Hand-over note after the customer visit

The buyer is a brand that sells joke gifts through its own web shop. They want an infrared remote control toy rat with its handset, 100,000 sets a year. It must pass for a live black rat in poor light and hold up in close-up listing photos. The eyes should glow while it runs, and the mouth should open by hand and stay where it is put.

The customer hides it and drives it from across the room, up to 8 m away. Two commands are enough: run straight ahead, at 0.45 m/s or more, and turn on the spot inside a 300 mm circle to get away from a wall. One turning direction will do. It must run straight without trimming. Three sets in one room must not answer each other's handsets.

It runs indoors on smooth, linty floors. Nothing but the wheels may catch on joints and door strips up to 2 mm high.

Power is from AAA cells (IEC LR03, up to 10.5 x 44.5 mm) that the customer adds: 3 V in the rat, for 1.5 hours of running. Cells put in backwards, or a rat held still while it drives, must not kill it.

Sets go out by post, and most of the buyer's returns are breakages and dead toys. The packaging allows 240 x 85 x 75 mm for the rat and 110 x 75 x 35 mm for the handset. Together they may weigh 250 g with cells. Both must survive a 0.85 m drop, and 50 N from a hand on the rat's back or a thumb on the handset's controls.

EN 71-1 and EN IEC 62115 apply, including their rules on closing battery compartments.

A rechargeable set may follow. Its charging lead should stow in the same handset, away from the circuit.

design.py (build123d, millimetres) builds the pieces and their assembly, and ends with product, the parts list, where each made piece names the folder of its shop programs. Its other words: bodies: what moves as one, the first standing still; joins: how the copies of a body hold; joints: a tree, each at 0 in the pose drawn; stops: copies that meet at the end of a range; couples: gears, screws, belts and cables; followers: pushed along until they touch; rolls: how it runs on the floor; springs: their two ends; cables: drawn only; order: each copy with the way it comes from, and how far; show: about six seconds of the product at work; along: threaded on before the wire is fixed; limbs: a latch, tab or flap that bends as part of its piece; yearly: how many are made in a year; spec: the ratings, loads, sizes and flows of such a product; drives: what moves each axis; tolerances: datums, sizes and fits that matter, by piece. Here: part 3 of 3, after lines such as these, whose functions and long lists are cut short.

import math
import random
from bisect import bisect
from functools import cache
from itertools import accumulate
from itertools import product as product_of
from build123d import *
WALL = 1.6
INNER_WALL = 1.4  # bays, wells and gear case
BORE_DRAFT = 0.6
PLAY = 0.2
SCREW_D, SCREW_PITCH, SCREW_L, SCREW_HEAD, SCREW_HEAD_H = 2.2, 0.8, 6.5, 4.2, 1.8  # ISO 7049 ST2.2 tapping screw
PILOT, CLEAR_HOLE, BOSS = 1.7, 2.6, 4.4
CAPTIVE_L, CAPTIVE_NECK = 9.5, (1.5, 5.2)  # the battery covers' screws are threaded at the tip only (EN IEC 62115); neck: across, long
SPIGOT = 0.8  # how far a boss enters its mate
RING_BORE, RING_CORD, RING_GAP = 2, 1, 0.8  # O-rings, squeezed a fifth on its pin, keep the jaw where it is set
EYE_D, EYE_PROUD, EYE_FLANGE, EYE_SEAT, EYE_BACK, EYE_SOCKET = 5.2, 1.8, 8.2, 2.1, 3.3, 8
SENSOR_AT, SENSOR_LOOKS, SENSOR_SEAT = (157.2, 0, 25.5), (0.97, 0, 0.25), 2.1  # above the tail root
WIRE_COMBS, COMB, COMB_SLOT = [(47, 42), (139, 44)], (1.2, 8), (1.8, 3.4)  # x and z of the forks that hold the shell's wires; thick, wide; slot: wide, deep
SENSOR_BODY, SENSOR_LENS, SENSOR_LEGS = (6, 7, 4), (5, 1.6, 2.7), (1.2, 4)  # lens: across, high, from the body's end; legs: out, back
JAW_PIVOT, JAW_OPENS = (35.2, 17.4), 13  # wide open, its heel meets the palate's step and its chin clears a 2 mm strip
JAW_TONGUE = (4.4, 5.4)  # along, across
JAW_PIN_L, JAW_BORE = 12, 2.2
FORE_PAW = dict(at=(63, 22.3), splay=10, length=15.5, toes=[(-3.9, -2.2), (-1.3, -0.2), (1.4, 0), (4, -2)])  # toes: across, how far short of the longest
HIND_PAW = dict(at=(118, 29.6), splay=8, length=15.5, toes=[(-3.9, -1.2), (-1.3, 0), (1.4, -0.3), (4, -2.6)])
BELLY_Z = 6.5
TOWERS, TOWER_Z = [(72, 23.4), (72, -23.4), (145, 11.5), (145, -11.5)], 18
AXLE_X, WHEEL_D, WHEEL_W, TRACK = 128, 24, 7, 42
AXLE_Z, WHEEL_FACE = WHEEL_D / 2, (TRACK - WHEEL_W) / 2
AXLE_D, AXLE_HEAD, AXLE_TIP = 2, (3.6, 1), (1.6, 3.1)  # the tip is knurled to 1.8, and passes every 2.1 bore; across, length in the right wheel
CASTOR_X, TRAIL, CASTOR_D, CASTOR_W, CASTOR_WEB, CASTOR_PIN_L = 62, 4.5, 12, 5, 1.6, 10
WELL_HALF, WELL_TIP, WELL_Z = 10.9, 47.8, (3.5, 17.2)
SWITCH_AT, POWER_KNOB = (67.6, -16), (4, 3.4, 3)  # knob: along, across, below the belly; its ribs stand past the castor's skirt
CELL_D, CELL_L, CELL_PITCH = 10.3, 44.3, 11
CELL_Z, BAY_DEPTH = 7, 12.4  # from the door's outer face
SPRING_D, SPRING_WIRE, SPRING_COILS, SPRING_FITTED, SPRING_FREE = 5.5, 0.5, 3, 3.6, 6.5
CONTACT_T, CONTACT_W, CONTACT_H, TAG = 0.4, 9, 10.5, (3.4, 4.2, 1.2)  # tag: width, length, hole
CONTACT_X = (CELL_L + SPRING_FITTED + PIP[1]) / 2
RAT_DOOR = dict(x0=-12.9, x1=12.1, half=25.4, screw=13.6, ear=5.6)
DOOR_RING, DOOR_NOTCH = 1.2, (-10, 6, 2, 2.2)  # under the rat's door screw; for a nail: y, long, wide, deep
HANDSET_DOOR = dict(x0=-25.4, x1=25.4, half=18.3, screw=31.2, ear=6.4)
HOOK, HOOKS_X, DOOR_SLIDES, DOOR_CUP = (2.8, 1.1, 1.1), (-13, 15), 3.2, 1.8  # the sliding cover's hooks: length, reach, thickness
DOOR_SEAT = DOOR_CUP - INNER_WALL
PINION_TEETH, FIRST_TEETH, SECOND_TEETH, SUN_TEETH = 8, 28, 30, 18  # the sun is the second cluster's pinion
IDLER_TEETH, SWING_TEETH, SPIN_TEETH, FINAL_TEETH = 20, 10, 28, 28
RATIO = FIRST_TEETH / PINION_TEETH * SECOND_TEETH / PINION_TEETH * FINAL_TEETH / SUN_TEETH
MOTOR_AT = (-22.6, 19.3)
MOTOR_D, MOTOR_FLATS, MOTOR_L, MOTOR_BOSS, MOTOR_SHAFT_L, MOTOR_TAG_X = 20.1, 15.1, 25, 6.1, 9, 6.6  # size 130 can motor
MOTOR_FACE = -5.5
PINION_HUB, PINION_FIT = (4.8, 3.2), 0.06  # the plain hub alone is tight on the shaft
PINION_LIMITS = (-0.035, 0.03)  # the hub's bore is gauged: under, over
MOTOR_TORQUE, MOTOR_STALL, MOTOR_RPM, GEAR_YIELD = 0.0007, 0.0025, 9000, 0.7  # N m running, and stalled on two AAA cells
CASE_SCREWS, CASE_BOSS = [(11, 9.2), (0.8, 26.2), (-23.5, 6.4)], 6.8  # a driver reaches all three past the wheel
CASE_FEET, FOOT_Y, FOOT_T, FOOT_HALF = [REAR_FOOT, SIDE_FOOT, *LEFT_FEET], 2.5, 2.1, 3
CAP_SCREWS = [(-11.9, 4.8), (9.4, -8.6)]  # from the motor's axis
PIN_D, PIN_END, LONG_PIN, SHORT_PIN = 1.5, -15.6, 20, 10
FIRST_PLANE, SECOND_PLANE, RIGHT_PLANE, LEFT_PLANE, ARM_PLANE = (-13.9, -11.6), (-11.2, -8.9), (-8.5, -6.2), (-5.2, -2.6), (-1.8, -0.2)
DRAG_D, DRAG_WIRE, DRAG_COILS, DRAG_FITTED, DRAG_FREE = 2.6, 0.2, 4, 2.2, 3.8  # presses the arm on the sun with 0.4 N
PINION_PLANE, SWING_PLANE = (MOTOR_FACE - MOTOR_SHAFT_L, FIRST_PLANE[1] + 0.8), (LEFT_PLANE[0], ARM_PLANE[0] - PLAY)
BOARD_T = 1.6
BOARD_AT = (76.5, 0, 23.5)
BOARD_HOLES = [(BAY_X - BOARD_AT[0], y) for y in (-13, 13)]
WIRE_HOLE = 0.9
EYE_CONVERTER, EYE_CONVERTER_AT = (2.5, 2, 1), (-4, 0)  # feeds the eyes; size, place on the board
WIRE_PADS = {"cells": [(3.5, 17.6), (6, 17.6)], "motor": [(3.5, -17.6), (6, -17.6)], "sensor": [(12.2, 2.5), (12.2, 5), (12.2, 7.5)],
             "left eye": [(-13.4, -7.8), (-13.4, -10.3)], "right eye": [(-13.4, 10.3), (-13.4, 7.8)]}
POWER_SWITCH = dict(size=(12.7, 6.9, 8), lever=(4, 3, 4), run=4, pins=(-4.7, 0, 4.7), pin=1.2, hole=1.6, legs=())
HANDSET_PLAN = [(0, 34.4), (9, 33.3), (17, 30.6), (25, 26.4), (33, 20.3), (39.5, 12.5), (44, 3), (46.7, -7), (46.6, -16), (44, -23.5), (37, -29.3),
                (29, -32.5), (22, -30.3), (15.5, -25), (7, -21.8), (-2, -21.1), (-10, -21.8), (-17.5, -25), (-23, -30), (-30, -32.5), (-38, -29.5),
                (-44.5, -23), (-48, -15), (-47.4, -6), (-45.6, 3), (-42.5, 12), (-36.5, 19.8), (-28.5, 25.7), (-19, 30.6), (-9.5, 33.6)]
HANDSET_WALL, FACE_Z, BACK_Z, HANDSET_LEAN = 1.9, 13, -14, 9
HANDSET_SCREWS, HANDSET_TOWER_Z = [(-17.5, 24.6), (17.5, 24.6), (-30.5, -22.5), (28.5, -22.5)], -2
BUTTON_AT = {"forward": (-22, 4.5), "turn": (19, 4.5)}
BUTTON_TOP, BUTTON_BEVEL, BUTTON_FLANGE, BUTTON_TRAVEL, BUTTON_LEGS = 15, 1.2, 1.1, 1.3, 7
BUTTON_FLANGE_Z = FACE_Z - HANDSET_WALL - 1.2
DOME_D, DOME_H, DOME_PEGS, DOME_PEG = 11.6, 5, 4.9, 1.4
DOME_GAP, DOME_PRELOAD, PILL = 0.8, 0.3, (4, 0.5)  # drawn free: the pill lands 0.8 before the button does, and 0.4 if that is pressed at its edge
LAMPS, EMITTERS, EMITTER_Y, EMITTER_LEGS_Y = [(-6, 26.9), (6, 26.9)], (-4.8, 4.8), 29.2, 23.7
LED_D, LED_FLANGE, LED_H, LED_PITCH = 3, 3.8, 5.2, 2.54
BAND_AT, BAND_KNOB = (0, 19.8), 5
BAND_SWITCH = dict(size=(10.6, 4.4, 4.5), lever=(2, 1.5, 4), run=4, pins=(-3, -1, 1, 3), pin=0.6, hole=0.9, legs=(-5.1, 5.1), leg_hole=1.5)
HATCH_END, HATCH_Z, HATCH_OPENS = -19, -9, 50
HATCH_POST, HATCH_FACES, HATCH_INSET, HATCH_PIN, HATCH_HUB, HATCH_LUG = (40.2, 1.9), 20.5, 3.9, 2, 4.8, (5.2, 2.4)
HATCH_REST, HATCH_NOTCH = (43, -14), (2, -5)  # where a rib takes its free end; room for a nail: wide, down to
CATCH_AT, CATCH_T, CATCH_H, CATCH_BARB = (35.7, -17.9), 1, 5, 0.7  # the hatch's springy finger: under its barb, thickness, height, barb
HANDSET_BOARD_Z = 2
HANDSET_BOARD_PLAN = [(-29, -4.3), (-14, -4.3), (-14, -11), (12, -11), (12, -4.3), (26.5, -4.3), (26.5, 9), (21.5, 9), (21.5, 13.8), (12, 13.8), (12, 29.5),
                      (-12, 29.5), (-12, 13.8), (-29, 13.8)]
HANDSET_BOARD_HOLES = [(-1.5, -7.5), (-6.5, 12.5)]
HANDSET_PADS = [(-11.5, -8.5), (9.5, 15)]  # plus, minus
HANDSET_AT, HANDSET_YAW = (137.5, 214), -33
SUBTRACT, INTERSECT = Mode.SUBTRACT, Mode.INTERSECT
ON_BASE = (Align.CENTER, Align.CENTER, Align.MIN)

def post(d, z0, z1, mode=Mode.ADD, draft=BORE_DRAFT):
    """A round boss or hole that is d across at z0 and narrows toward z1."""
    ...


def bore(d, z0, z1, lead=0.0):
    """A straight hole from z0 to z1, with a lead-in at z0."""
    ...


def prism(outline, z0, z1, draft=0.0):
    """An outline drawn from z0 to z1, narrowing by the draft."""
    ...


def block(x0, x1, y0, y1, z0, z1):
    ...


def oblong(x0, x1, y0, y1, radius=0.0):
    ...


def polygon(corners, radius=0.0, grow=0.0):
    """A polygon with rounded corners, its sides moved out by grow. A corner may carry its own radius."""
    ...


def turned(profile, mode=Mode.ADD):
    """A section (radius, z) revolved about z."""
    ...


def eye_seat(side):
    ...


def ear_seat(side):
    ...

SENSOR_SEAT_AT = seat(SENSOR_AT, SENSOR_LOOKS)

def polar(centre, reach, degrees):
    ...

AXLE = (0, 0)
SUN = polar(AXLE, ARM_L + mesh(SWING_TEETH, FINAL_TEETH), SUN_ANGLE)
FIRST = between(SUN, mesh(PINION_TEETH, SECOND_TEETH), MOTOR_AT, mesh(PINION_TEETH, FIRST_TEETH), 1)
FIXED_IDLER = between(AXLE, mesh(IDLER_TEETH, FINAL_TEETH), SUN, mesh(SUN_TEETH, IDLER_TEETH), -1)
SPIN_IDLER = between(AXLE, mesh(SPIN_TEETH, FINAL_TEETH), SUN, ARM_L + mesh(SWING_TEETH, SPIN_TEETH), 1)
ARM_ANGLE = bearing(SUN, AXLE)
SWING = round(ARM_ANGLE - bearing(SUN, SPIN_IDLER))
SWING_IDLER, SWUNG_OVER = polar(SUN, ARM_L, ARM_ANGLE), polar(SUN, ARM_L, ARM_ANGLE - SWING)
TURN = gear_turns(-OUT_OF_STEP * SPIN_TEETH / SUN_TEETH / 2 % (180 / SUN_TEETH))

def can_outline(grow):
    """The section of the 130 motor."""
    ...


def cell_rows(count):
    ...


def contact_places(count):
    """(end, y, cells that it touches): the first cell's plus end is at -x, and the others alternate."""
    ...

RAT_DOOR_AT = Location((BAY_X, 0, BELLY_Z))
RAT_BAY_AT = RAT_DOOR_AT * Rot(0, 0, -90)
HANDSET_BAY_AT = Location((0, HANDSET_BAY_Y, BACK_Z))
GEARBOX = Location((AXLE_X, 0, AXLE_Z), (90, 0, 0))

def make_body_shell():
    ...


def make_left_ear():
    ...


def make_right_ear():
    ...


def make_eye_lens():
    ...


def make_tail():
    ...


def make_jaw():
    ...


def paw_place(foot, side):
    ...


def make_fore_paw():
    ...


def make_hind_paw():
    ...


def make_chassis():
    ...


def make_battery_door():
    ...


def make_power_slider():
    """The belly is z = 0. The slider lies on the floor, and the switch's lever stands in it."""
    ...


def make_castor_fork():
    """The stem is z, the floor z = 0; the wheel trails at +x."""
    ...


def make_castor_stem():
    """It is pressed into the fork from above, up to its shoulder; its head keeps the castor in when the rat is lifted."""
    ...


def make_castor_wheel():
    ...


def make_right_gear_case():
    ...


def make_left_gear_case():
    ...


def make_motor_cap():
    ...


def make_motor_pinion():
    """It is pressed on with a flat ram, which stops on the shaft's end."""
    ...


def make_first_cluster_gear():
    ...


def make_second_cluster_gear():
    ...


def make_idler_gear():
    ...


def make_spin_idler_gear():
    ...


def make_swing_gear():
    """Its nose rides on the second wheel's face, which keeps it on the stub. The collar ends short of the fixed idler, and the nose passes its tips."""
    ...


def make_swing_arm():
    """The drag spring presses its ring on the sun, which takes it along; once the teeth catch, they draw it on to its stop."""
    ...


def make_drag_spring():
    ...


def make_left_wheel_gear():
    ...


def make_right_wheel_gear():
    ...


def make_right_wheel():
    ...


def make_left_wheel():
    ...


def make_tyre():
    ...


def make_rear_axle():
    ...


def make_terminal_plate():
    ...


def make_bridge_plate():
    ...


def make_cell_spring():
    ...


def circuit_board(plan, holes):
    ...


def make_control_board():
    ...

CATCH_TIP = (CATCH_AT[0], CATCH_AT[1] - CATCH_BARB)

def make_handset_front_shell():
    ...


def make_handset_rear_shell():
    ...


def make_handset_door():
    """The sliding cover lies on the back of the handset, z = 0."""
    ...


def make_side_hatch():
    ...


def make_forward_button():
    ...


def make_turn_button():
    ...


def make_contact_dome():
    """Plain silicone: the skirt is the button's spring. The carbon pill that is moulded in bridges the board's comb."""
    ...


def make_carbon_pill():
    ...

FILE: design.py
def make_band_slider():
    under, on_switch = FACE_Z - HANDSET_WALL - 0.1, HANDSET_BOARD_Z + BOARD_T + BAND_SWITCH["size"][2]
    along, across, length = BAND_SWITCH["lever"]
    half, top = BAND_KNOB / 2, FACE_Z + 0.3
    with BuildPart() as knob:
        add(prism(oblong(-half - BAND_SWITCH["run"] - 0.6, half + BAND_SWITCH["run"] + 0.6, -half - 1, half + 1, 0.8), BUTTON_FLANGE_Z, under))
        add([prism(oblong(-half, half, -half, half, 0.5), under - 0.5, z) for z in (top, on_switch + 0.1)])
        with Locations((0, 0, top)), GridLocations(1.1, 1, 4, 1):
            Box(0.55, BAND_KNOB - 0.8, 0.6)
        add(prism(oblong(-along / 2 - 0.1, along / 2 + 0.1, -across / 2 - 0.1, across / 2 + 0.1), on_switch, on_switch + length + 0.1, BORE_DRAFT), mode=SUBTRACT)
    return knob.part


BAND_PINS, BAND_LEGS = ([(BAND_AT[0] + x, BAND_AT[1]) for x in BAND_SWITCH[kind]] for kind in ("pins", "legs"))
LED_PINS = [(x + side * LED_PITCH / 2, y) for x, y in [*LAMPS, *((x, EMITTER_LEGS_Y) for x in EMITTERS)] for side in (-1, 1)]
DOME_HOLES = [(x + side * DOME_PEGS, y) for x, y in BUTTON_AT.values() for side in (-1, 1)]


def make_handset_board():
    return circuit_board(HANDSET_BOARD_PLAN, [(CLEAR_HOLE, HANDSET_BOARD_HOLES), (WIRE_HOLE, BAND_PINS + LED_PINS + HANDSET_PADS), (DOME_PEG, DOME_HOLES),
                                              (BAND_SWITCH["leg_hole"], BAND_LEGS)])


# ---- Bought parts

def pan_screw(shank):
    with BuildPart() as screw:
        turned([*shank, (SCREW_HEAD / 2, 0), (SCREW_HEAD / 2, 1.05), (1.4, SCREW_HEAD_H), (0, SCREW_HEAD_H)])
        with Locations((0, 0, SCREW_HEAD_H)):
            Box(2.2, 0.5, 2, mode=SUBTRACT)
            Box(0.5, 2.2, 2, mode=SUBTRACT)
    return screw.part


def make_screw():
    return pan_screw([(0, -SCREW_L), (0.2, -SCREW_L), (SCREW_D / 2, 1.75 - SCREW_L), (SCREW_D / 2, 0)])


def make_door_screw():
    r, neck, length = SCREW_D / 2, CAPTIVE_NECK[0] / 2, CAPTIVE_NECK[1]
    return pan_screw([(0, -CAPTIVE_L), (neck, -CAPTIVE_L), (r, 0.5 - CAPTIVE_L), (r, -length), (neck, -length), (neck, 0)])


def make_friction_ring():
    with BuildPart() as ring:
        Torus((RING_BORE + RING_CORD) / 2, RING_CORD / 2)
    return ring.part


def dowel(d, length):
    with BuildPart() as pin:
        Cylinder(d / 2, length, align=ON_BASE)
        chamfer(pin.edges().filter_by(GeomType.CIRCLE), d / 10)
    return pin.part


def make_cell():
    with BuildPart() as cell:
        r, shoulder = CELL_D / 2, CELL_L - 1.2
        turned([(0, 0), (r - 0.4, 0), (r, 0.5), (r, shoulder - 0.5), (r - 0.4, shoulder), (1.85, shoulder), (1.85, CELL_L), (0, CELL_L)])
    return cell.part


def make_motor():
    """The can's front is z = 0, and the shaft points to +z."""
    with BuildPart() as motor:
        add(prism(can_outline(0), 0, 5 - MOTOR_L))
        fillet(motor.faces().sort_by(Axis.Z)[-1].edges(), 0.9)
        add(prism(can_outline(-0.5), 5 - MOTOR_L, -MOTOR_L))  # plastic end cap
        post(MOTOR_BOSS, -MOTOR_L - 1.5, 1.6, draft=0)
        bore(AXLE_D + 0.04, 1.6, -2.6)
        with Locations((-MOTOR_TAG_X, 0, -MOTOR_L - 1.5), (MOTOR_TAG_X, 0, -MOTOR_L - 1.5)):
            Box(0.4, 2, 3)
    return motor.part


def make_motor_shaft():
    with BuildPart() as shaft:
        post(AXLE_D, -2.5, MOTOR_SHAFT_L, draft=0)
        chamfer(shaft.edges().group_by(Axis.Z)[-1], 0.2)
    return shaft.part


def make_motor_capacitor():
    """A ceramic disc on leads that span the motor's terminals."""
    with BuildPart() as capacitor:
        with Locations((0, 3, 0)):
            Cylinder(2.3, 1.6)
        fillet(capacitor.edges().filter_by(GeomType.CIRCLE), 0.6)
        for side in (-1, 1):
            add(prism(polygon([(side * 1, 2.2), (side * 1, 1.7), (side * (MOTOR_TAG_X - 0.2), -0.25), (side * (MOTOR_TAG_X - 0.2), 0.25)]), -0.7, -0.2))
    return capacitor.part


def slide_switch(size, lever, run, pins, pin, legs, **_):
    """It seats on its board at z = 0."""
    with BuildPart() as body:
        Box(*size, align=ON_BASE)
        with Locations((0, 0, size[2])):
            Box(lever[0] + run + 0.04, lever[1] + 0.2, 2, mode=SUBTRACT)
        with Locations(*((x, 0, -1.6) for x in pins)):
            Box(pin, 0.4, 3.2)
        add([block(x - 0.15, x + 0.15, -0.55, 0.55, -3, 1) for x in legs])
    return body.part


def make_eye_converter():
    """It seats on its board at z = 0, and has its coil built in."""
    with BuildPart() as converter:
        Box(*EYE_CONVERTER, align=ON_BASE)
    return converter.part


def switch_lever(size, lever, run, **_):
    """At the -x end of its run."""
    with BuildPart() as part:
        with Locations((-run / 2, 0, size[2] - 0.95)):
            Box(lever[0], lever[1], lever[2] + 0.95, align=ON_BASE)
    return part.part


def led(legs, bent=0.0):
    """The flange stands on z = 0; bent legs turn toward +y at their end."""
    with BuildPart() as lamp:
        post(LED_FLANGE, 0, 1, draft=0)
        post(LED_D, 1, LED_H - LED_D / 2, draft=0)
        with Locations((0, 0, LED_H - LED_D / 2)):
            Sphere(LED_D / 2, arc_size1=0, align=ON_BASE)
        for x in (-LED_PITCH / 2, LED_PITCH / 2):
            add(block(x - 0.25, x + 0.25, -0.25, 0.25, -legs - 0.25 * bool(bent), 0))
            if bent:
                add(block(x - 0.25, x + 0.25, 0, bent, -legs - 0.25, -legs + 0.25))
    return lamp.part


SENSOR_LEGS_Y = SENSOR_BODY[1] - SENSOR_LENS[2] + SENSOR_LEGS[0]


def make_infrared_receiver():
    """It looks along +z from its face at z = 0; the legs leave at the top and are bent back."""
    (width, height, depth), (across, high, end) = SENSOR_BODY, SENSOR_LENS
    radius = (across ** 2 / 4 + high ** 2) / (2 * high)
    with BuildPart() as receiver:
        with Locations((0, 0, high - radius)):
            Sphere(radius)
        split(bisect_by=Plane.XY)
        add(block(-width / 2, width / 2, -end, height - end, -depth, 0))
        for x in (-LED_PITCH, 0, LED_PITCH):
            add(block(x - 0.25, x + 0.25, height - end, SENSOR_LEGS_Y + 0.2, -depth / 2 - 0.4, -depth / 2))
            add(block(x - 0.25, x + 0.25, SENSOR_LEGS_Y - 0.2, SENSOR_LEGS_Y + 0.2, -depth / 2 - SENSOR_LEGS[1], -depth / 2))
    return receiver.part


# ---- Places

def on_pin(centre, turn=0.0, z=0.0):
    return GEARBOX * Location((*centre, z), turn)


def contacts(bay, count, cells):
    return [bay * Plane((end * CONTACT_X, y, CELL_Z), x_dir=(0, end, 0), z_dir=(end, 0, 0)).location for end, y, touched in contact_places(count) if touched == cells]


def along_cells(bay, count, start):
    """A frame on each cell's axis, start mm from the contact at its minus end."""
    return [bay * Plane(((-1) ** k * (CONTACT_X - start), y, CELL_Z), z_dir=(-(-1) ** k, 0, 0)).location for k, y in enumerate(cell_rows(count))]


FLIP = Rot(180, 0, 0)
LEFT_WHEEL_AT, RIGHT_WHEEL_AT = on_pin(AXLE, TURN["left"], WHEEL_FACE), on_pin(AXLE, TURN["right"], -WHEEL_FACE) * FLIP
MOTOR_PLACE = on_pin(MOTOR_AT, 0, MOTOR_FACE) * FLIP
CASTOR_HUB = Location((CASTOR_X + TRAIL, 0, CASTOR_D / 2), (90, 0, 0))
SWITCH_PLACE = Pos(*SWITCH_AT, BOARD_AT[2]) * FLIP
GRIP_Y = min(y for _, y in HANDSET_PLAN)
HANDSET = Pos(*HANDSET_AT) * Rot(0, 0, HANDSET_YAW) * Rot(90 - HANDSET_LEAN, 0, 0) * Pos(0, -GRIP_Y, 0)
HANDSET_BAY = HANDSET * HANDSET_BAY_AT
ON_HANDSET_BOARD = HANDSET * Pos(0, 0, HANDSET_BOARD_Z + BOARD_T)
LAMP_Z = FACE_Z - LED_H + 0.4
RING_PLACES = [Location((JAW_PIVOT[0], side * (JAW_TONGUE[1] + RING_GAP) / 2, JAW_PIVOT[1]), (90, 0, 0)) for side in (-1, 1)]
EYE_LAMP_Z, EYE_LEGS = -EYE_BACK - 1, 3

if __name__ == "__main__":
    screw, cell, spring, terminal, bridge = make_screw(), make_cell(), make_cell_spring(), make_terminal_plate(), make_bridge_plate()
    lens, fore_paw, hind_paw, tyre, dome = make_eye_lens(), make_fore_paw(), make_hind_paw(), make_tyre(), make_contact_dome()
    eye_lamp, lamp, gear_pin, wheel_pin = led(EYE_LEGS), led(LAMP_Z - HANDSET_BOARD_Z + 0.8), dowel(PIN_D, LONG_PIN), dowel(AXLE_D, CASTOR_PIN_L)
    emitter, ring = led(EMITTER_Y - EMITTER_LEGS_Y, HANDSET_BOARD_Z + BOARD_T + 0.8), make_friction_ring()
    door_screw, pill = make_door_screw(), make_carbon_pill()
    assembly = Compound(children=[
        make_chassis(),  # Chassis-1
        make_body_shell(),  # Body shell-1
        ear_seat(-1) * make_left_ear(),  # Left ear-1
        ear_seat(1) * make_right_ear(),  # Right ear-1
        *[eye_seat(side) * lens for side in (-1, 1)],  # Eye lens
        *[eye_seat(side) * Pos(0, 0, EYE_LAMP_Z) * eye_lamp for side in (-1, 1)],  # Eye LED
        SENSOR_SEAT_AT * Pos(0, 0, -SENSOR_SEAT) * make_infrared_receiver(),  # Infrared receiver-1
        make_tail(),  # Tail-1
        make_jaw(),  # Jaw-1
        Location((JAW_PIVOT[0], JAW_PIN_L / 2, JAW_PIVOT[1]), (90, 0, 0)) * dowel(AXLE_D, JAW_PIN_L),  # Jaw pin-1
        *[place * ring for place in RING_PLACES],  # Friction ring
        *[paw_place(FORE_PAW, side) * fore_paw for side in (-1, 1)],  # Fore paw
        *[paw_place(HIND_PAW, side) * hind_paw for side in (-1, 1)],  # Hind paw
        Pos(CASTOR_X, 0, 0) * make_castor_fork(),  # Castor fork-1
        CASTOR_HUB * make_castor_wheel(),  # Castor wheel-1
        CASTOR_HUB * Pos(0, 0, -CASTOR_PIN_L / 2) * wheel_pin,  # Castor pin-1
        Pos(CASTOR_X, 0, 0) * make_castor_stem(),  # Castor stem-1
        GEARBOX * make_left_gear_case(),  # Left gear case-1
        GEARBOX * make_right_gear_case(),  # Right gear case-1
        MOTOR_PLACE * make_motor(),  # Motor-1
        MOTOR_PLACE * make_motor_shaft(),  # Motor shaft-1
        on_pin(MOTOR_AT, 0, MOTOR_FACE + MOTOR_L + 2.8) * make_motor_capacitor(),  # Motor capacitor-1
        on_pin(MOTOR_AT, 0, MOTOR_FACE + MOTOR_L) * make_motor_cap(),  # Motor cap-1
        on_pin(MOTOR_AT, TURN["motor"]) * make_motor_pinion(),  # Motor pinion-1
        on_pin(FIRST, TURN["first"]) * make_first_cluster_gear(),  # First cluster gear-1
        on_pin(SUN, TURN["sun"]) * make_second_cluster_gear(),  # Second cluster gear-1
        on_pin(FIXED_IDLER, TURN["fixed"]) * make_idler_gear(),  # Idler gear-1
        on_pin(SPIN_IDLER, TURN["spin"]) * make_spin_idler_gear(),  # Spin idler gear-1
        on_pin(SUN, ARM_ANGLE) * make_swing_arm(),  # Swing arm-1
        on_pin(SUN, 0, ARM_PLANE[1]) * make_drag_spring(),  # Drag spring-1
        on_pin(SWING_IDLER, TURN["swing"]) * make_swing_gear(),  # Swing gear-1
        on_pin(AXLE, TURN["right"]) * make_right_wheel_gear(),  # Right wheel gear-1
        on_pin(AXLE, TURN["left"]) * make_left_wheel_gear(),  # Left wheel gear-1
        on_pin(FIRST, 0, PIN_END) * dowel(PIN_D, SHORT_PIN),  # Short gear pin-1
        *[on_pin(centre, 0, PIN_END) * gear_pin for centre in (SUN, FIXED_IDLER, SPIN_IDLER)],  # Gear pin
        GEARBOX * make_rear_axle(),  # Rear axle-1
        LEFT_WHEEL_AT * make_left_wheel(),  # Left wheel-1
        RIGHT_WHEEL_AT * make_right_wheel(),  # Right wheel-1
        *[place * tyre for place in (LEFT_WHEEL_AT, RIGHT_WHEEL_AT)],  # Tyre
        *[on_pin(centre, 0, SPIGOT + 1.2) * screw for centre in CASE_SCREWS],  # Case screw
        *[on_pin(MOTOR_AT) * Pos(x, y, MOTOR_FACE + MOTOR_L + INNER_WALL) * screw for x, y in CAP_SCREWS],  # Cap screw

        *[Pos(AXLE_X + x, -z, AXLE_Z + FOOT_Y + FOOT_T) * screw for x, z in CASE_FEET],  # Gearbox screw
        Pos(*BOARD_AT) * make_control_board(),  # Control board-1
        Pos(*BOARD_AT) * Pos(*EYE_CONVERTER_AT, BOARD_T) * make_eye_converter(),  # Eye converter-1
        SWITCH_PLACE * slide_switch(**POWER_SWITCH),  # Power switch-1
        SWITCH_PLACE * switch_lever(**POWER_SWITCH),  # Power switch lever-1
        Pos(SWITCH_AT[0] - POWER_SWITCH["run"] / 2, SWITCH_AT[1], BELLY_Z) * make_power_slider(),  # Power slider-1
        *[Pos(*BOARD_AT) * Pos(x, y, BOARD_T) * screw for x, y in BOARD_HOLES],  # Board screw
        *[Pos(x, y, TOWER_Z - INNER_WALL) * FLIP * screw for x, y in TOWERS],  # Shell screw
        RAT_DOOR_AT * make_battery_door(),  # Battery door-1
        RAT_DOOR_AT * Pos(RAT_DOOR["screw"], 0, -DOOR_RING) * FLIP * door_screw,  # Door screw-1
        *[place * terminal for place in contacts(RAT_BAY_AT, 2, 1) + contacts(HANDSET_BAY, 3, 1)],  # Terminal plate
        *[place * bridge for place in contacts(RAT_BAY_AT, 2, 2) + contacts(HANDSET_BAY, 3, 2)],  # Bridge plate
        *[place * spring for place in along_cells(RAT_BAY_AT, 2, 0) + along_cells(HANDSET_BAY, 3, 0)],  # Cell spring
        *[place * cell for place in along_cells(RAT_BAY_AT, 2, SPRING_FITTED) + along_cells(HANDSET_BAY, 3, SPRING_FITTED)],  # Cell
        HANDSET * make_handset_front_shell(),  # Handset front shell-1
        HANDSET * make_handset_rear_shell(),  # Handset rear shell-1
        HANDSET_BAY * make_handset_door(),  # Handset door-1
        HANDSET_BAY * Pos(HANDSET_DOOR["screw"], 0, DOOR_SEAT) * FLIP * door_screw,  # Door screw-2
        HANDSET * make_side_hatch(),  # Side hatch-1
        HANDSET * Pos(*BUTTON_AT["forward"]) * make_forward_button(),  # Forward button-1
        HANDSET * Pos(*BUTTON_AT["turn"]) * make_turn_button(),  # Turn button-1
        *[ON_HANDSET_BOARD * Pos(*at) * dome for at in BUTTON_AT.values()],  # Contact dome
        *[ON_HANDSET_BOARD * Pos(*at) * pill for at in BUTTON_AT.values()],  # Carbon pill
        HANDSET * Pos(0, 0, HANDSET_BOARD_Z) * make_handset_board(),  # Handset board-1
        ON_HANDSET_BOARD * Pos(*BAND_AT) * slide_switch(**BAND_SWITCH),  # Band switch-1
        ON_HANDSET_BOARD * Pos(*BAND_AT) * switch_lever(**BAND_SWITCH),  # Band switch lever-1
        HANDSET * Pos(BAND_AT[0] - BAND_SWITCH["run"] / 2, BAND_AT[1]) * make_band_slider(),  # Band slider-1
        HANDSET * Pos(*LAMPS[0], LAMP_Z) * lamp,  # Power LED-1
        HANDSET * Pos(*LAMPS[1], LAMP_Z) * lamp,  # Charge LED-1
        *[HANDSET * Plane((x, EMITTER_Y, 0), x_dir=(-1, 0, 0), z_dir=(0, 1, 0)).location * emitter for x in EMITTERS],  # Infrared LED
        *[HANDSET * Pos(x, y, HANDSET_BOARD_Z) * FLIP * screw for x, y in HANDSET_BOARD_HOLES],  # Handset board screw
        *[HANDSET * Pos(x, y, HANDSET_TOWER_Z - INNER_WALL) * FLIP * screw for x, y in HANDSET_SCREWS],  # Handset screw
    ])


# ---- The product

def spot(frame, *point):
    return list((frame * Pos(*point)).position)


def way(frame, *direction):
    return list((frame * Pos(*direction)).position - frame.position)


def copies(name, *numbers):
    return [f"{name}-{n}" for n in numbers]


def put(names, direction=None, travel=30, **more):
    names = [names] if isinstance(names, str) else names
    return {"put": names, **({"from": direction, "travel": travel} if direction else {}), **more}


def hinge(name, on, at, axis, **more):
    return {"name": name, "type": "hinge", "on": on, "moves": name, "at": at, "axis": axis, **more}


def slide(name, on, at, axis, run, **more):
    return {"name": name, "type": "slide", "on": on, "moves": name, "at": at, "axis": axis, "range": [0, run], **more}


def gear_hinge(name, centre, z, on="chassis", **more):
    return hinge(name, on, spot(GEARBOX, *centre, z), LEFT, **more)


def gears(follows, drive, follower_teeth, driver_teeth, *pair):
    return {"follows": follows, "drive": drive, "ratio": -driver_teeth / follower_teeth, "between": list(pair)}


def made(name, material, finish, **more):
    return {name: {"folder": name.lower().replace(" ", "_"), "material": material, "finish": finish, **more}}


def lead(colour, *points, body="chassis"):
    return {"d": WIRE_D, "finish": f"{colour} plastic", "through": [[body, at, heading] for at, heading in points]}


UP, DOWN, LEFT, RIGHT = [0, 0, 1], [0, 0, -1], [0, -1, 0], [0, 1, 0]
FACE, BACK = way(HANDSET, 0, 0, 1), way(HANDSET, 0, 0, -1)
MATT, EAR, GLOSS, RED, NATURAL = "#343534 matt plastic", "#2c2d2c plastic", "#161616 gloss plastic", "#e22e42 plastic", "white plastic"
POM, SCREW, MOTOR = "acetal (POM)", {"bought": f"TAPPING {SCREW_D}x{SCREW_L}"}, "small brushed DC motor 130, 3 V, 12000 rpm"
POWER, BAND = "slide switch SPDT, 12.7 x 6.9, 4 mm travel, lever 4", "slide switch SP3T, 3 positions, 10.6 x 4.4, 2 mm travel, lever 4"
WIRE_D = 0.8
HANDSET_COPIES = ["Handset front shell-1", "Handset rear shell-1", "Handset door-1", "Door screw-2", "Handset board-1", "Band switch-1", "Power LED-1", "Charge LED-1",
                  *copies("Carbon pill", 1, 2), *copies("Contact dome", 1, 2), *copies("Infrared LED", 1, 2), *copies("Handset board screw", 1, 2), *copies("Handset screw", 1, 2, 3, 4),
                  *copies("Terminal plate", 3, 4), *copies("Bridge plate", 2, 3), *copies("Cell spring", 3, 4, 5), *copies("Cell", 3, 4, 5)]
SPRUNG = [("Bridge plate-1", "Cell spring-1"), ("Terminal plate-2", "Cell spring-2"), ("Bridge plate-2", "Cell spring-3"), ("Bridge plate-3", "Cell spring-4"),
          ("Terminal plate-4", "Cell spring-5")]


WIRE_IN, AHEAD, ASTERN = BOARD_AT[2] + BOARD_T, [-1, 0, 0], [1, 0, 0]
TAG_TOP = BAY_DEPTH + TAG[1]


def pad(name, k):
    """Where a wire comes down into the control board."""
    x, y = WIRE_PADS[name][k]
    return [BOARD_AT[0] + x, BOARD_AT[1] + y, WIRE_IN], DOWN


def tag(bay, count, k):
    """Where a wire leaves the plus (0) or minus (1) terminal of a bay."""
    end, y, _ = contact_places(count)[-k]
    return spot(bay, end * (CONTACT_X + CONTACT_T / 2), y, TAG_TOP), way(bay, 0, 0, 1)


def motor_tag(side):
    return spot(MOTOR_PLACE, side * MOTOR_TAG_X, 1, -MOTOR_L - 2.5), DOWN


def in_comb(comb, side, level, heading):
    """The wires lie two by two in a comb's slot."""
    x, z = WIRE_COMBS[comb]
    return [x, side * (WIRE_D / 2 + 0.03), z + COMB_SLOT[1] - (WIRE_D + 0.1) * (level + 0.6)], heading


def eye_lead(side, k):
    y = WIRE_PADS["left eye" if side < 0 else "right eye"][k][1]
    leg = spot(eye_seat(side), (k - 0.5) * LED_PITCH, 0, EYE_LAMP_Z - EYE_LEGS), way(eye_seat(side), 0, 0, -1)
    front = (k == 0) == (side < 0)
    return lead(("black", "yellow")[k], leg, ([39.5, side * (1.5 if front else 3), 36], UP), in_comb(0, side, 1 - front, ASTERN), ([61, side * (4 if front else 5.2), 44], [0.95, side * 0.3, 0]),
                ([76, y, 47], [0.95, 0, 0.3]), ([93, y, 53], ASTERN), ([97.5, y, 49], DOWN), ([93, y, 45], AHEAD), ([80, y, 40], [-0.85, 0, -0.5]),
                ([68, y, 32], [-0.85, 0, -0.5]), pad("left eye" if side < 0 else "right eye", k))


def sensor_lead(k):
    """Pins 1 to 3 are output, ground and supply. With its legs up, the receiver has pin 1 on the rat's right; the wires take a half twist over the gear case."""
    y, middle, side = WIRE_PADS["sensor"][k][1], WIRE_PADS["sensor"][1][1], 1 - k
    leg = spot(SENSOR_SEAT_AT, LED_PITCH * side, SENSOR_LEGS_Y, -SENSOR_SEAT - SENSOR_BODY[2] / 2 - SENSOR_LEGS[1]), way(SENSOR_SEAT_AT, 0, 0, -1)
    return lead(("white", "black", "red")[k], leg, ([144, 1.2 * side, 36], UP), in_comb(1, side or -1, k % 2, AHEAD), ([129, 5.5 + 1.25 * side, 46.5], [-0.95, 0.3, 0]),
                ([113, middle, 47 - 1.5 * side], [-1, -0.15 * side, 0]), ([98, y - middle, 47], AHEAD), ([75, y - middle, 47], AHEAD), ([69, y - middle, 41.5], DOWN),
                ([75, y - middle, 36], ASTERN), ([84, y - 1, 34.5], [0.85, 0.3, -0.4]), pad("sensor", k))


def handset_lead(k, *loop):
    """Long enough to lay the shells side by side. loop: x, y and heading."""
    bends = [(spot(HANDSET, x, y, 7), way(HANDSET, *polar(AXLE, 1, heading), 0)) for x, y, heading in loop]
    return lead(("red", "black")[k], tag(HANDSET_BAY, 3, k), *bends, (spot(ON_HANDSET_BOARD, *HANDSET_PADS[k]), BACK), body="handset")


product = {
    "name": "Infrared remote control toy rat",
    "yearly": 100000,
    "pieces": {
        **made("Chassis", "ABS", "black plastic"), **made("Body shell", "ABS", MATT),
        **made("Left ear", "ABS", EAR, inside=GLOSS), **made("Right ear", "ABS", EAR, inside=GLOSS), **made("Eye lens", "PC", "#0c0a0a clear"),
        **made("Tail", "TPE", MATT), **made("Jaw", "ABS", GLOSS), **made("Fore paw", "ABS", GLOSS), **made("Hind paw", "ABS", GLOSS),
        **made("Castor fork", POM, "black plastic"), **made("Castor wheel", "PA6", "black plastic"), **made("Castor stem", "cold-heading steel C10C", "nickel"),
        **made("Left gear case", "ABS", "black plastic"), **made("Right gear case", "ABS", "black plastic"), **made("Motor cap", "ABS", "black plastic"),
        **made("Motor pinion", POM, NATURAL), **made("First cluster gear", POM, NATURAL), **made("Second cluster gear", POM, NATURAL),
        **made("Idler gear", POM, NATURAL), **made("Spin idler gear", POM, NATURAL), **made("Swing gear", POM, NATURAL), **made("Swing arm", "PA6", NATURAL),
        **made("Right wheel gear", POM, NATURAL), **made("Left wheel gear", POM, NATURAL), **made("Drag spring", "stainless steel 304", "steel"),
        **made("Rear axle", "cold-heading steel C10C", "nickel"), **made("Left wheel", "ABS", "black plastic"), **made("Right wheel", "ABS", "black plastic"),
        **made("Tyre", "TPE", "black rubber"), **made("Battery door", "ABS", "black plastic"), **made("Power slider", "ABS", "black plastic"),
        **made("Terminal plate", "steel DC01", "nickel"), **made("Bridge plate", "steel DC01", "nickel"), **made("Cell spring", "spring steel", "nickel"),
        **made("Control board", "FR4", "green"), **made("Handset board", "FR4", "green"),
        **made("Handset front shell", "ABS", "#333433 plastic"), **made("Handset rear shell", "ABS", "#333433 plastic"),
        **made("Handset door", "ABS", "#333433 plastic"), **made("Side hatch", "ABS", "#333433 plastic"), **made("Band slider", "ABS", GLOSS),
        **made("Forward button", "ABS", RED), **made("Turn button", "ABS", RED), **made("Contact dome", "silicone", "grey rubber"),
        "Carbon pill": {"bought": f"conductive carbon contact pill {PILL[0]} x {PILL[1]}, 100 ohm", "material": "silicone", "finish": "black rubber", "grams": 0.01},
        "Motor": {"bought": MOTOR, "material": "steel", "finish": "zinc steel", "grams": 16.6},
        "Motor shaft": {"bought": MOTOR, "material": "steel", "finish": "steel", "grams": 0.27},
        "Motor capacitor": {"bought": "ceramic disc capacitor 100 nF 50 V", "material": "ceramic", "finish": "#c87830 plastic", "grams": 0.1},
        "Power switch": {"bought": POWER, "material": "zinc steel", "finish": "zinc steel", "grams": 1.54},
        "Power switch lever": {"bought": POWER, "material": "pom", "finish": "black plastic", "grams": 0.3},
        "Band switch": {"bought": BAND, "material": "zinc steel", "finish": "zinc steel", "grams": 0.46},
        "Band switch lever": {"bought": BAND, "material": "pom", "finish": "black plastic", "grams": 0.04},
        "Infrared receiver": {"bought": "infrared receiver module TSOP34838, 38 kHz, 2.0 to 5.5 V, 3 pins", "material": "epoxy", "finish": GLOSS, "grams": 0.3},
        "Eye LED": {"bought": "red LED, 3 mm, 2 V 10 mA", "material": "epoxy", "finish": "clear", "grams": 0.1},
        "Eye converter": {"bought": "step-up converter with built-in coil, from 0.9 V to 3.3 V, 30 mA, 2.5 x 2 x 1", "material": "epoxy", "finish": GLOSS, "grams": 0.02},
        "Power LED": {"bought": "red LED, 3 mm, 2 V 10 mA", "material": "epoxy", "finish": "#d01828 plastic", "grams": 0.1},
        "Charge LED": {"bought": "green LED, 3 mm, 2.1 V 10 mA", "material": "epoxy", "finish": "#28b050 plastic", "grams": 0.1},  # no charger is fitted: it shows sending
        "Infrared LED": {"bought": "infrared LED 940 nm, 3 mm, 1.3 V 100 mA", "material": "epoxy", "finish": "#202838 plastic", "grams": 0.1},
        "Cell": {"bought": "CELL AAA", "grams": 11.5},
        # The knurls on these pins, the castor's stem and the axle's tip stand 0.1 proud and bite into the plastic; they are drawn plain
        **{f"{use} pin": {"bought": f"knurled pin {AXLE_D} x {length}, one end knurled", "material": "steel", "finish": "nickel", "grams": length / 40}
           for use, length in (("Jaw", JAW_PIN_L), ("Castor", CASTOR_PIN_L))},
        "Gear pin": {"bought": f"ISO2338 {PIN_D}x{LONG_PIN}"}, "Short gear pin": {"bought": f"ISO2338 {PIN_D}x{SHORT_PIN}"},
        "Friction ring": {"bought": f"ORING {RING_BORE}x{RING_CORD}"},
        "Door screw": {"bought": f"captive pan head tapping screw ST{SCREW_D} x {CAPTIVE_L}, cross recess, shank reduced to {CAPTIVE_NECK[0]}", "material": "steel", "finish": "zinc steel", "grams": 0.3,
                       "threads": [{"male": True, "d": SCREW_D, "pitch": -SCREW_PITCH, "from": [0, 0, -CAPTIVE_NECK[1]], "to": [0, 0, -CAPTIVE_L]}]},
        **{f"{use} screw": SCREW for use in ("Case", "Cap", "Gearbox", "Board", "Shell", "Handset board", "Handset")},
    },
    "bodies": {
        "chassis": [], "handset": HANDSET_COPIES,
        "right wheel": ["Rear axle-1", "Right wheel gear-1", "Right wheel-1", "Tyre-2"],
        "left wheel": ["Left wheel gear-1", "Left wheel-1", "Tyre-1"],
        "motor": ["Motor shaft-1", "Motor pinion-1"], "first cluster": ["First cluster gear-1"], "second cluster": ["Second cluster gear-1"],
        "fixed idler": ["Idler gear-1"], "spin idler": ["Spin idler gear-1"], "swing arm": ["Swing arm-1"], "swing gear": ["Swing gear-1"],
        "castor swivel": ["Castor fork-1", "Castor pin-1", "Castor stem-1"], "front wheel": ["Castor wheel-1"],
        "jaw": ["Jaw-1"], "power switch": ["Power slider-1", "Power switch lever-1"],
        "forward button": ["Forward button-1"], "turn button": ["Turn button-1"], "band slider": ["Band slider-1", "Band switch lever-1"], "side hatch": ["Side hatch-1"],
    },
    "joins": [
        ["Left ear-1", "Body shell-1", "glue"], ["Right ear-1", "Body shell-1", "glue"], ["Infrared receiver-1", "Body shell-1", "glue"],
        *([f"Eye lens-{n}", "Body shell-1", "glue"] for n in (1, 2)), *([f"Eye LED-{n}", f"Eye lens-{n}", "glue"] for n in (1, 2)),
        *([f"{paw_name} paw-{n}", "Chassis-1", "glue"] for paw_name in ("Fore", "Hind") for n in (1, 2)),
        ["Jaw pin-1", "Chassis-1", "press"], ["Castor pin-1", "Castor fork-1", "press"], ["Motor pinion-1", "Motor shaft-1", "press"],
        ["Castor stem-1", "Castor fork-1", "press"], ["Right wheel-1", "Rear axle-1", "press"],
        ["Tyre-1", "Left wheel-1", "press"], ["Tyre-2", "Right wheel-1", "press"],  # stretched over the rim's bead by hand
        ["Motor capacitor-1", "Motor-1", "solder"], ["Power switch-1", "Control board-1", "solder"],
        ["Eye converter-1", "Control board-1", "solder"],
        *([part, "Handset board-1", "solder"] for part in ("Band switch-1", "Power LED-1", "Charge LED-1", "Infrared LED-1", "Infrared LED-2")),
        *([f"Contact dome-{n}", "Handset board-1", "press"] for n in (1, 2)),  # its pegs are pulled through the board
        *([f"Contact dome-{n}", f"Carbon pill-{n}", "overmould"] for n in (1, 2)), *([spring_copy, plate, "solder"] for plate, spring_copy in SPRUNG),
        *([plate, "Chassis-1", "press"] for plate in ("Terminal plate-1", "Terminal plate-2", "Bridge plate-1")),
        *([plate, "Handset rear shell-1", "press"] for plate in ("Terminal plate-3", "Terminal plate-4", "Bridge plate-2", "Bridge plate-3")),
    ],
    "joints": [
        gear_hinge("right wheel", AXLE, -TRACK / 2), gear_hinge("left wheel", AXLE, TRACK / 2),
        gear_hinge("motor", MOTOR_AT, MOTOR_FACE), gear_hinge("first cluster", FIRST, FIRST_PLANE[1]), gear_hinge("second cluster", SUN, SECOND_PLANE[1]),
        gear_hinge("fixed idler", FIXED_IDLER, RIGHT_PLANE[1]), gear_hinge("spin idler", SPIN_IDLER, LEFT_PLANE[1]),
        # The sun's friction takes the arm over when the motor reverses, and tooth force holds it at either stop; meanwhile the swing gear rolls on the sun
        gear_hinge("swing arm", SUN, ARM_PLANE[0], range=[-SWING, 0], holds_by="load"), gear_hinge("swing gear", SWING_IDLER, LEFT_PLANE[1], "swing arm"),
        hinge("castor swivel", "chassis", [CASTOR_X, 0, WELL_Z[1]], UP), hinge("front wheel", "castor swivel", list(CASTOR_HUB.position), LEFT),
        hinge("jaw", "chassis", [JAW_PIVOT[0], 0, JAW_PIVOT[1]], LEFT, range=[0, JAW_OPENS], holds_by=["Friction ring-1", "Jaw-1"]),
        slide("power switch", "chassis", [*SWITCH_AT, BELLY_Z], [1, 0, 0], POWER_SWITCH["run"]),
        slide("handset", "chassis", list(HANDSET.position), UP, 40, loose=True),
        *(slide(f"{name} button", "handset", spot(HANDSET, *at, FACE_Z), BACK, BUTTON_TRAVEL) for name, at in BUTTON_AT.items()),
        slide("band slider", "handset", spot(HANDSET, *BAND_AT, FACE_Z), way(HANDSET, 1, 0, 0), BAND_SWITCH["run"]),
        hinge("side hatch", "handset", spot(HANDSET, *HATCH_POST, HATCH_Z), FACE, range=[0, HATCH_OPENS], holds_by=["hatch catch", "Handset rear shell-1"]),
    ],
    "limbs": [{"name": "hatch catch", "of": "Side hatch-1", "box": [[CATCH_AT[0] - 1, CATCH_TIP[1] - PLAY, HATCH_Z - PLAY], [HATCH_REST[0] - 0.6, CATCH_AT[1] + CATCH_T + PLAY, HATCH_Z + CATCH_H + PLAY]],
               "at": spot(HANDSET, HATCH_REST[0] - 0.6, CATCH_AT[1] + CATCH_T / 2, HATCH_Z + CATCH_H / 2), "axis": BACK, "range": [0, 7]}],
    "followers": [{"joint": "hatch catch", "between": ["hatch catch", "Handset rear shell-1"], "toward": -1}],
    "stops": [
        {"joint": "jaw", "at": 0, "between": ["Jaw-1", "Chassis-1"]}, {"joint": "jaw", "at": JAW_OPENS, "between": ["Jaw-1", "Chassis-1"]},
        *({"joint": "swing arm", "at": end, "between": ["Swing arm-1", "Left gear case-1"]} for end in (-SWING, 0)),
        *({"joint": f"{name} button", "at": end, "between": [f"{name.capitalize()} button-1", other]}
          for name in BUTTON_AT for end, other in ((0, "Handset front shell-1"), (BUTTON_TRAVEL, "Handset board-1"))),
        *({"joint": "power switch", "at": end, "between": ["Power switch lever-1", "Power switch-1"]} for end in (0, POWER_SWITCH["run"])),
        *({"joint": "band slider", "at": end, "between": ["Band switch lever-1", "Band switch-1"]} for end in (0, BAND_SWITCH["run"])),
        *({"joint": "side hatch", "at": end, "between": ["Side hatch-1", "Handset rear shell-1"]} for end in (0, HATCH_OPENS)),
    ],
    # These hold for the straight run. In the spin the swing gear drives the spin idler instead, and the wheels turn opposite ways at 1:1
    "couples": [
        gears("fixed idler", "right wheel", IDLER_TEETH, FINAL_TEETH, "Idler gear-1", "Right wheel gear-1"),
        gears("second cluster", "fixed idler", SUN_TEETH, IDLER_TEETH, "Second cluster gear-1", "Idler gear-1"),
        gears("first cluster", "second cluster", PINION_TEETH, SECOND_TEETH, "First cluster gear-1", "Second cluster gear-1"),
        gears("motor", "first cluster", PINION_TEETH, FIRST_TEETH, "Motor pinion-1", "First cluster gear-1"),
        gears("swing gear", "second cluster", SWING_TEETH, SUN_TEETH, "Swing gear-1", "Second cluster gear-1"),
        gears("left wheel", "swing gear", FINAL_TEETH, SWING_TEETH, "Left wheel gear-1", "Swing gear-1"),
        gears("spin idler", "left wheel", SPIN_TEETH, FINAL_TEETH, "Spin idler gear-1", "Left wheel gear-1"),
    ],
    # The one motor drives both rear wheels through the couples, and they share these torques
    "drives": [{"joint": "right wheel", "by": ["Motor-1", "Motor shaft-1"], "rated": round(MOTOR_TORQUE * RATIO * GEAR_YIELD, 4),
                "peak": round(MOTOR_STALL * RATIO * GEAR_YIELD, 4), "speed": round(MOTOR_RPM * 6 / RATIO), "brake": False}],
    "rolls": {"along": [-1, 0, 0], "wheels": [["right wheel", "Tyre-2"], ["left wheel", "Tyre-1"], ["front wheel", "Castor wheel-1"]], "driven_by": "right wheel"},
    "springs": [{"copy": f"Contact dome-{n}", "from": ["handset", spot(ON_HANDSET_BOARD, *at, 0)], "to": [f"{name} button", spot(ON_HANDSET_BOARD, *at, DOME_H)]}
                for n, (name, at) in enumerate(BUTTON_AT.items(), 1)]
    + [{"copy": "Drag spring-1", "from": ["chassis", spot(GEARBOX, *SUN, ARM_PLANE[1] + DRAG_FITTED)], "to": ["swing arm", spot(GEARBOX, *SUN, ARM_PLANE[1])]}],
    # Rat: 3 V from two AAA cells through the belly switch, a 0.5 A resettable fuse and a reverse guard. A bridge of four MOSFETs (4 A) feeds the motor
    # (0.4 A running, 1.1 A stalled on these cells, which trips the fuse); the controller starts it softly, slows it for the spin, reads the receiver (0.4 mA) and lights
    # the eyes (2 x 4.5 mA) through a 3.3 V step-up converter (19 mA from worn cells). The belly switch cuts everything. All wires are 28 AWG and soldered, as in toys; those to the shell are fixed in its combs, and are long enough to lay it aside.
    # Their slack is folded over the board, away from the wheels.
    # Handset: 4.5 V from three AAA cells through a 0.2 A resettable fuse and a reverse guard to its board, which carries the buttons' combs,
    # the band switch, both lamps (5 mA) and the emitters (75 mA, pulsed).
    "cables": [
        lead("red", tag(RAT_BAY_AT, 2, 0), ([81.4, 21.2, 28.6], [-0.4, -0.9, 0]), pad("cells", 0)),
        lead("black", tag(RAT_BAY_AT, 2, 1), ([88, 21.5, 29], [-0.87, -0.5, 0]), pad("cells", 1)),
        lead("red", motor_tag(-1), ([95, -22, 27], AHEAD), ([84, -20.8, 31], [-0.8, 0.6, 0]), pad("motor", 0)),
        lead("blue", motor_tag(1), ([107, -22, 25.4], AHEAD), ([95, -22.2, 25.4], AHEAD), ([86, -19.4, 28.8], [-0.85, 0.5, 0]), pad("motor", 1)),
        *(sensor_lead(k) for k in range(3)), *(eye_lead(side, k) for side in (-1, 1) for k in range(2)),
        handset_lead(0, (-22, -13, -45), (-12, -17.5, 0), (12, -17.5, 0), (15, -14.5, 90), (12, -11.5, 180), (-7, -10.8, 160)),
        handset_lead(1, (26.6, 8.5, -85), (26.4, -4, -90), (29, -6.8, 0), (31.7, -4, 90), (32.5, 11, 100), (24, 18.5, 180), (14, 17, 205)),
    ],
    # Gears, pins, the castor's stem and the O-rings are greased as they go in, and the wires are soldered before each shell is closed
    "order": [
        *({"group": f"contact {n}", "steps": [put(plate), put(spring_copy, way(frame, 0, 0, 1), 6)]}
          for n, ((plate, spring_copy), frame) in enumerate(zip(SPRUNG, along_cells(RAT_BAY_AT, 2, 0) + along_cells(HANDSET_BAY, 3, 0)), 1)),
        {"group": "left wheel", "steps": [put("Left wheel-1"), put("Tyre-1", LEFT, 10)]},
        {"group": "right wheel", "steps": [put("Right wheel-1"), put("Tyre-2", RIGHT, 10)]},
        *({"group": f"dome {n}", "steps": [put(f"Carbon pill-{n}"), put(f"Contact dome-{n}", FACE, 4)]} for n in (1, 2)),
        {"group": "motor", "steps": [put(["Motor-1", "Motor shaft-1"]), put("Motor pinion-1", RIGHT, 10)]},
        {"group": "gearbox", "steps": [
            put("Left gear case-1"), put("@motor", LEFT, 45), put("Motor cap-1", LEFT, 10), put(copies("Cap screw", 1, 2), LEFT, 10),
            put("Motor capacitor-1", LEFT, 5), put(["Short gear pin-1", *copies("Gear pin", 1, 2, 3)], RIGHT, 22), put("Drag spring-1", RIGHT, 20),
            put("Swing arm-1", RIGHT, 20), put("Left wheel gear-1", RIGHT, 40), put("@left wheel", LEFT, 10), put("Rear axle-1", LEFT, 55),
            put("Swing gear-1", RIGHT, 20), put("Spin idler gear-1", RIGHT, 20), put("Right wheel gear-1", RIGHT, 25), put("Idler gear-1", RIGHT, 20),
            put("Second cluster gear-1", RIGHT, 20), put("First cluster gear-1", RIGHT, 20), put("Right gear case-1", RIGHT, 30),
            put(copies("Case screw", 1, 2, 3), LEFT, 25), put("@right wheel", RIGHT, 10)]},
        {"group": "castor", "steps": [put("Castor fork-1"), put("Castor wheel-1", DOWN, 15), put("Castor pin-1", LEFT, 12)]},
        {"group": "control board", "steps": [put("Control board-1"), put("Eye converter-1", UP, 6), put(["Power switch-1", "Power switch lever-1"], DOWN, 6)]},
        {"group": "shell", "steps": [
            put("Body shell-1"), *(put(f"{name} ear-1", way(ear_seat(side), 0, 0, 1), 10) for name, side in (("Left", -1), ("Right", 1))),
            *(put(f"{part}-{n}", way(eye_seat(side), 0, 0, -1), 6) for n, side in ((1, -1), (2, 1)) for part in ("Eye lens", "Eye LED")),
            put("Infrared receiver-1", way(SENSOR_SEAT_AT, 0, 0, -1), 8)]},
        {"group": "handset board", "steps": [
            put("Handset board-1"), put(["Band switch-1", "Band switch lever-1"], FACE, 6), put(["Power LED-1", "Charge LED-1"], FACE, 6),
            put(copies("Infrared LED", 1, 2), BACK, 6), put(["@dome 1", "@dome 2"], FACE, 4)]},
        {"group": "handset back", "steps": [
            put("Handset rear shell-1"), put(["Terminal plate-3", "@contact 3", "@contact 4", "@contact 5"], BACK, 20), put("Side hatch-1", FACE, 15)]},
        put("Chassis-1"), put("@castor", DOWN, 20), put("Castor stem-1", UP, 20), put("Jaw-1", DOWN, 15),
        put(copies("Friction ring", 1, 2), UP, 8), put("Jaw pin-1", LEFT, 15),
        put([*copies("Fore paw", 1, 2), *copies("Hind paw", 1, 2)], DOWN, 8), put(["Terminal plate-1", "@contact 1", "@contact 2"], DOWN, 20),
        put("@gearbox", UP, 40), put(copies("Gearbox screw", 1, 2, 3, 4), UP, 35), put("Power slider-1", UP, 15),
        put("@control board", UP, 25), put(copies("Board screw", 1, 2), UP, 10),
        put("Tail-1", UP, 15), put("@shell", UP, 60), put(copies("Shell screw", 1, 2, 3, 4), DOWN, 20),
        put(copies("Cell", 1, 2), DOWN, 20),
        put("Battery door-1", turn={"at": spot(RAT_DOOR_AT, RAT_DOOR["x0"], 0, WALL), "axis": RIGHT, "angle": 10}, path=[[2.5, 0, -0.45], [0, 0, -15]]), put("Door screw-1", DOWN, 10),
        put("Handset front shell-1", UP, 20), put(["Forward button-1", "Turn button-1", "Band slider-1"], BACK, 20), put("@handset board", BACK, 20),
        put(copies("Handset board screw", 1, 2), BACK, 10), put("@handset back", BACK, 20), put(copies("Handset screw", 1, 2, 3, 4), BACK, 20),
        put(copies("Cell", 3, 4, 5), BACK, 20), put("Handset door-1", path=[way(HANDSET, -DOOR_SLIDES, 0, 0), way(HANDSET, 0, 0, -10)]), put("Door screw-2", BACK, 10),
    ],
    "show": [
        {"move": {"handset": 40, "power switch": POWER_SWITCH["run"], "jaw": JAW_OPENS}, "seconds": 1},
        {"move": {"band slider": BAND_SWITCH["run"] / 2, "forward button": BUTTON_TRAVEL}, "light": True, "seconds": 0.5},
        {"move": {"right wheel": 1080, "forward button": 0}, "light": True, "seconds": 2.6, "steady": True},
        {"move": {"turn button": BUTTON_TRAVEL, "castor swivel": 90}, "light": True, "seconds": 1}, {"move": {"turn button": 0, "castor swivel": 0, "jaw": 0}, "seconds": 1},
    ],
    "tolerances": {"Motor pinion": {"features": [{"at": [0, 0, PINION_PLANE[1] + PINION_HUB[1] / 2], "size": list(PINION_LIMITS)}]}},
    "spec": {"grams": 200, "volts": 3, "run_hours": 1.5},  # the rat's volts; the handset has 4.5
}
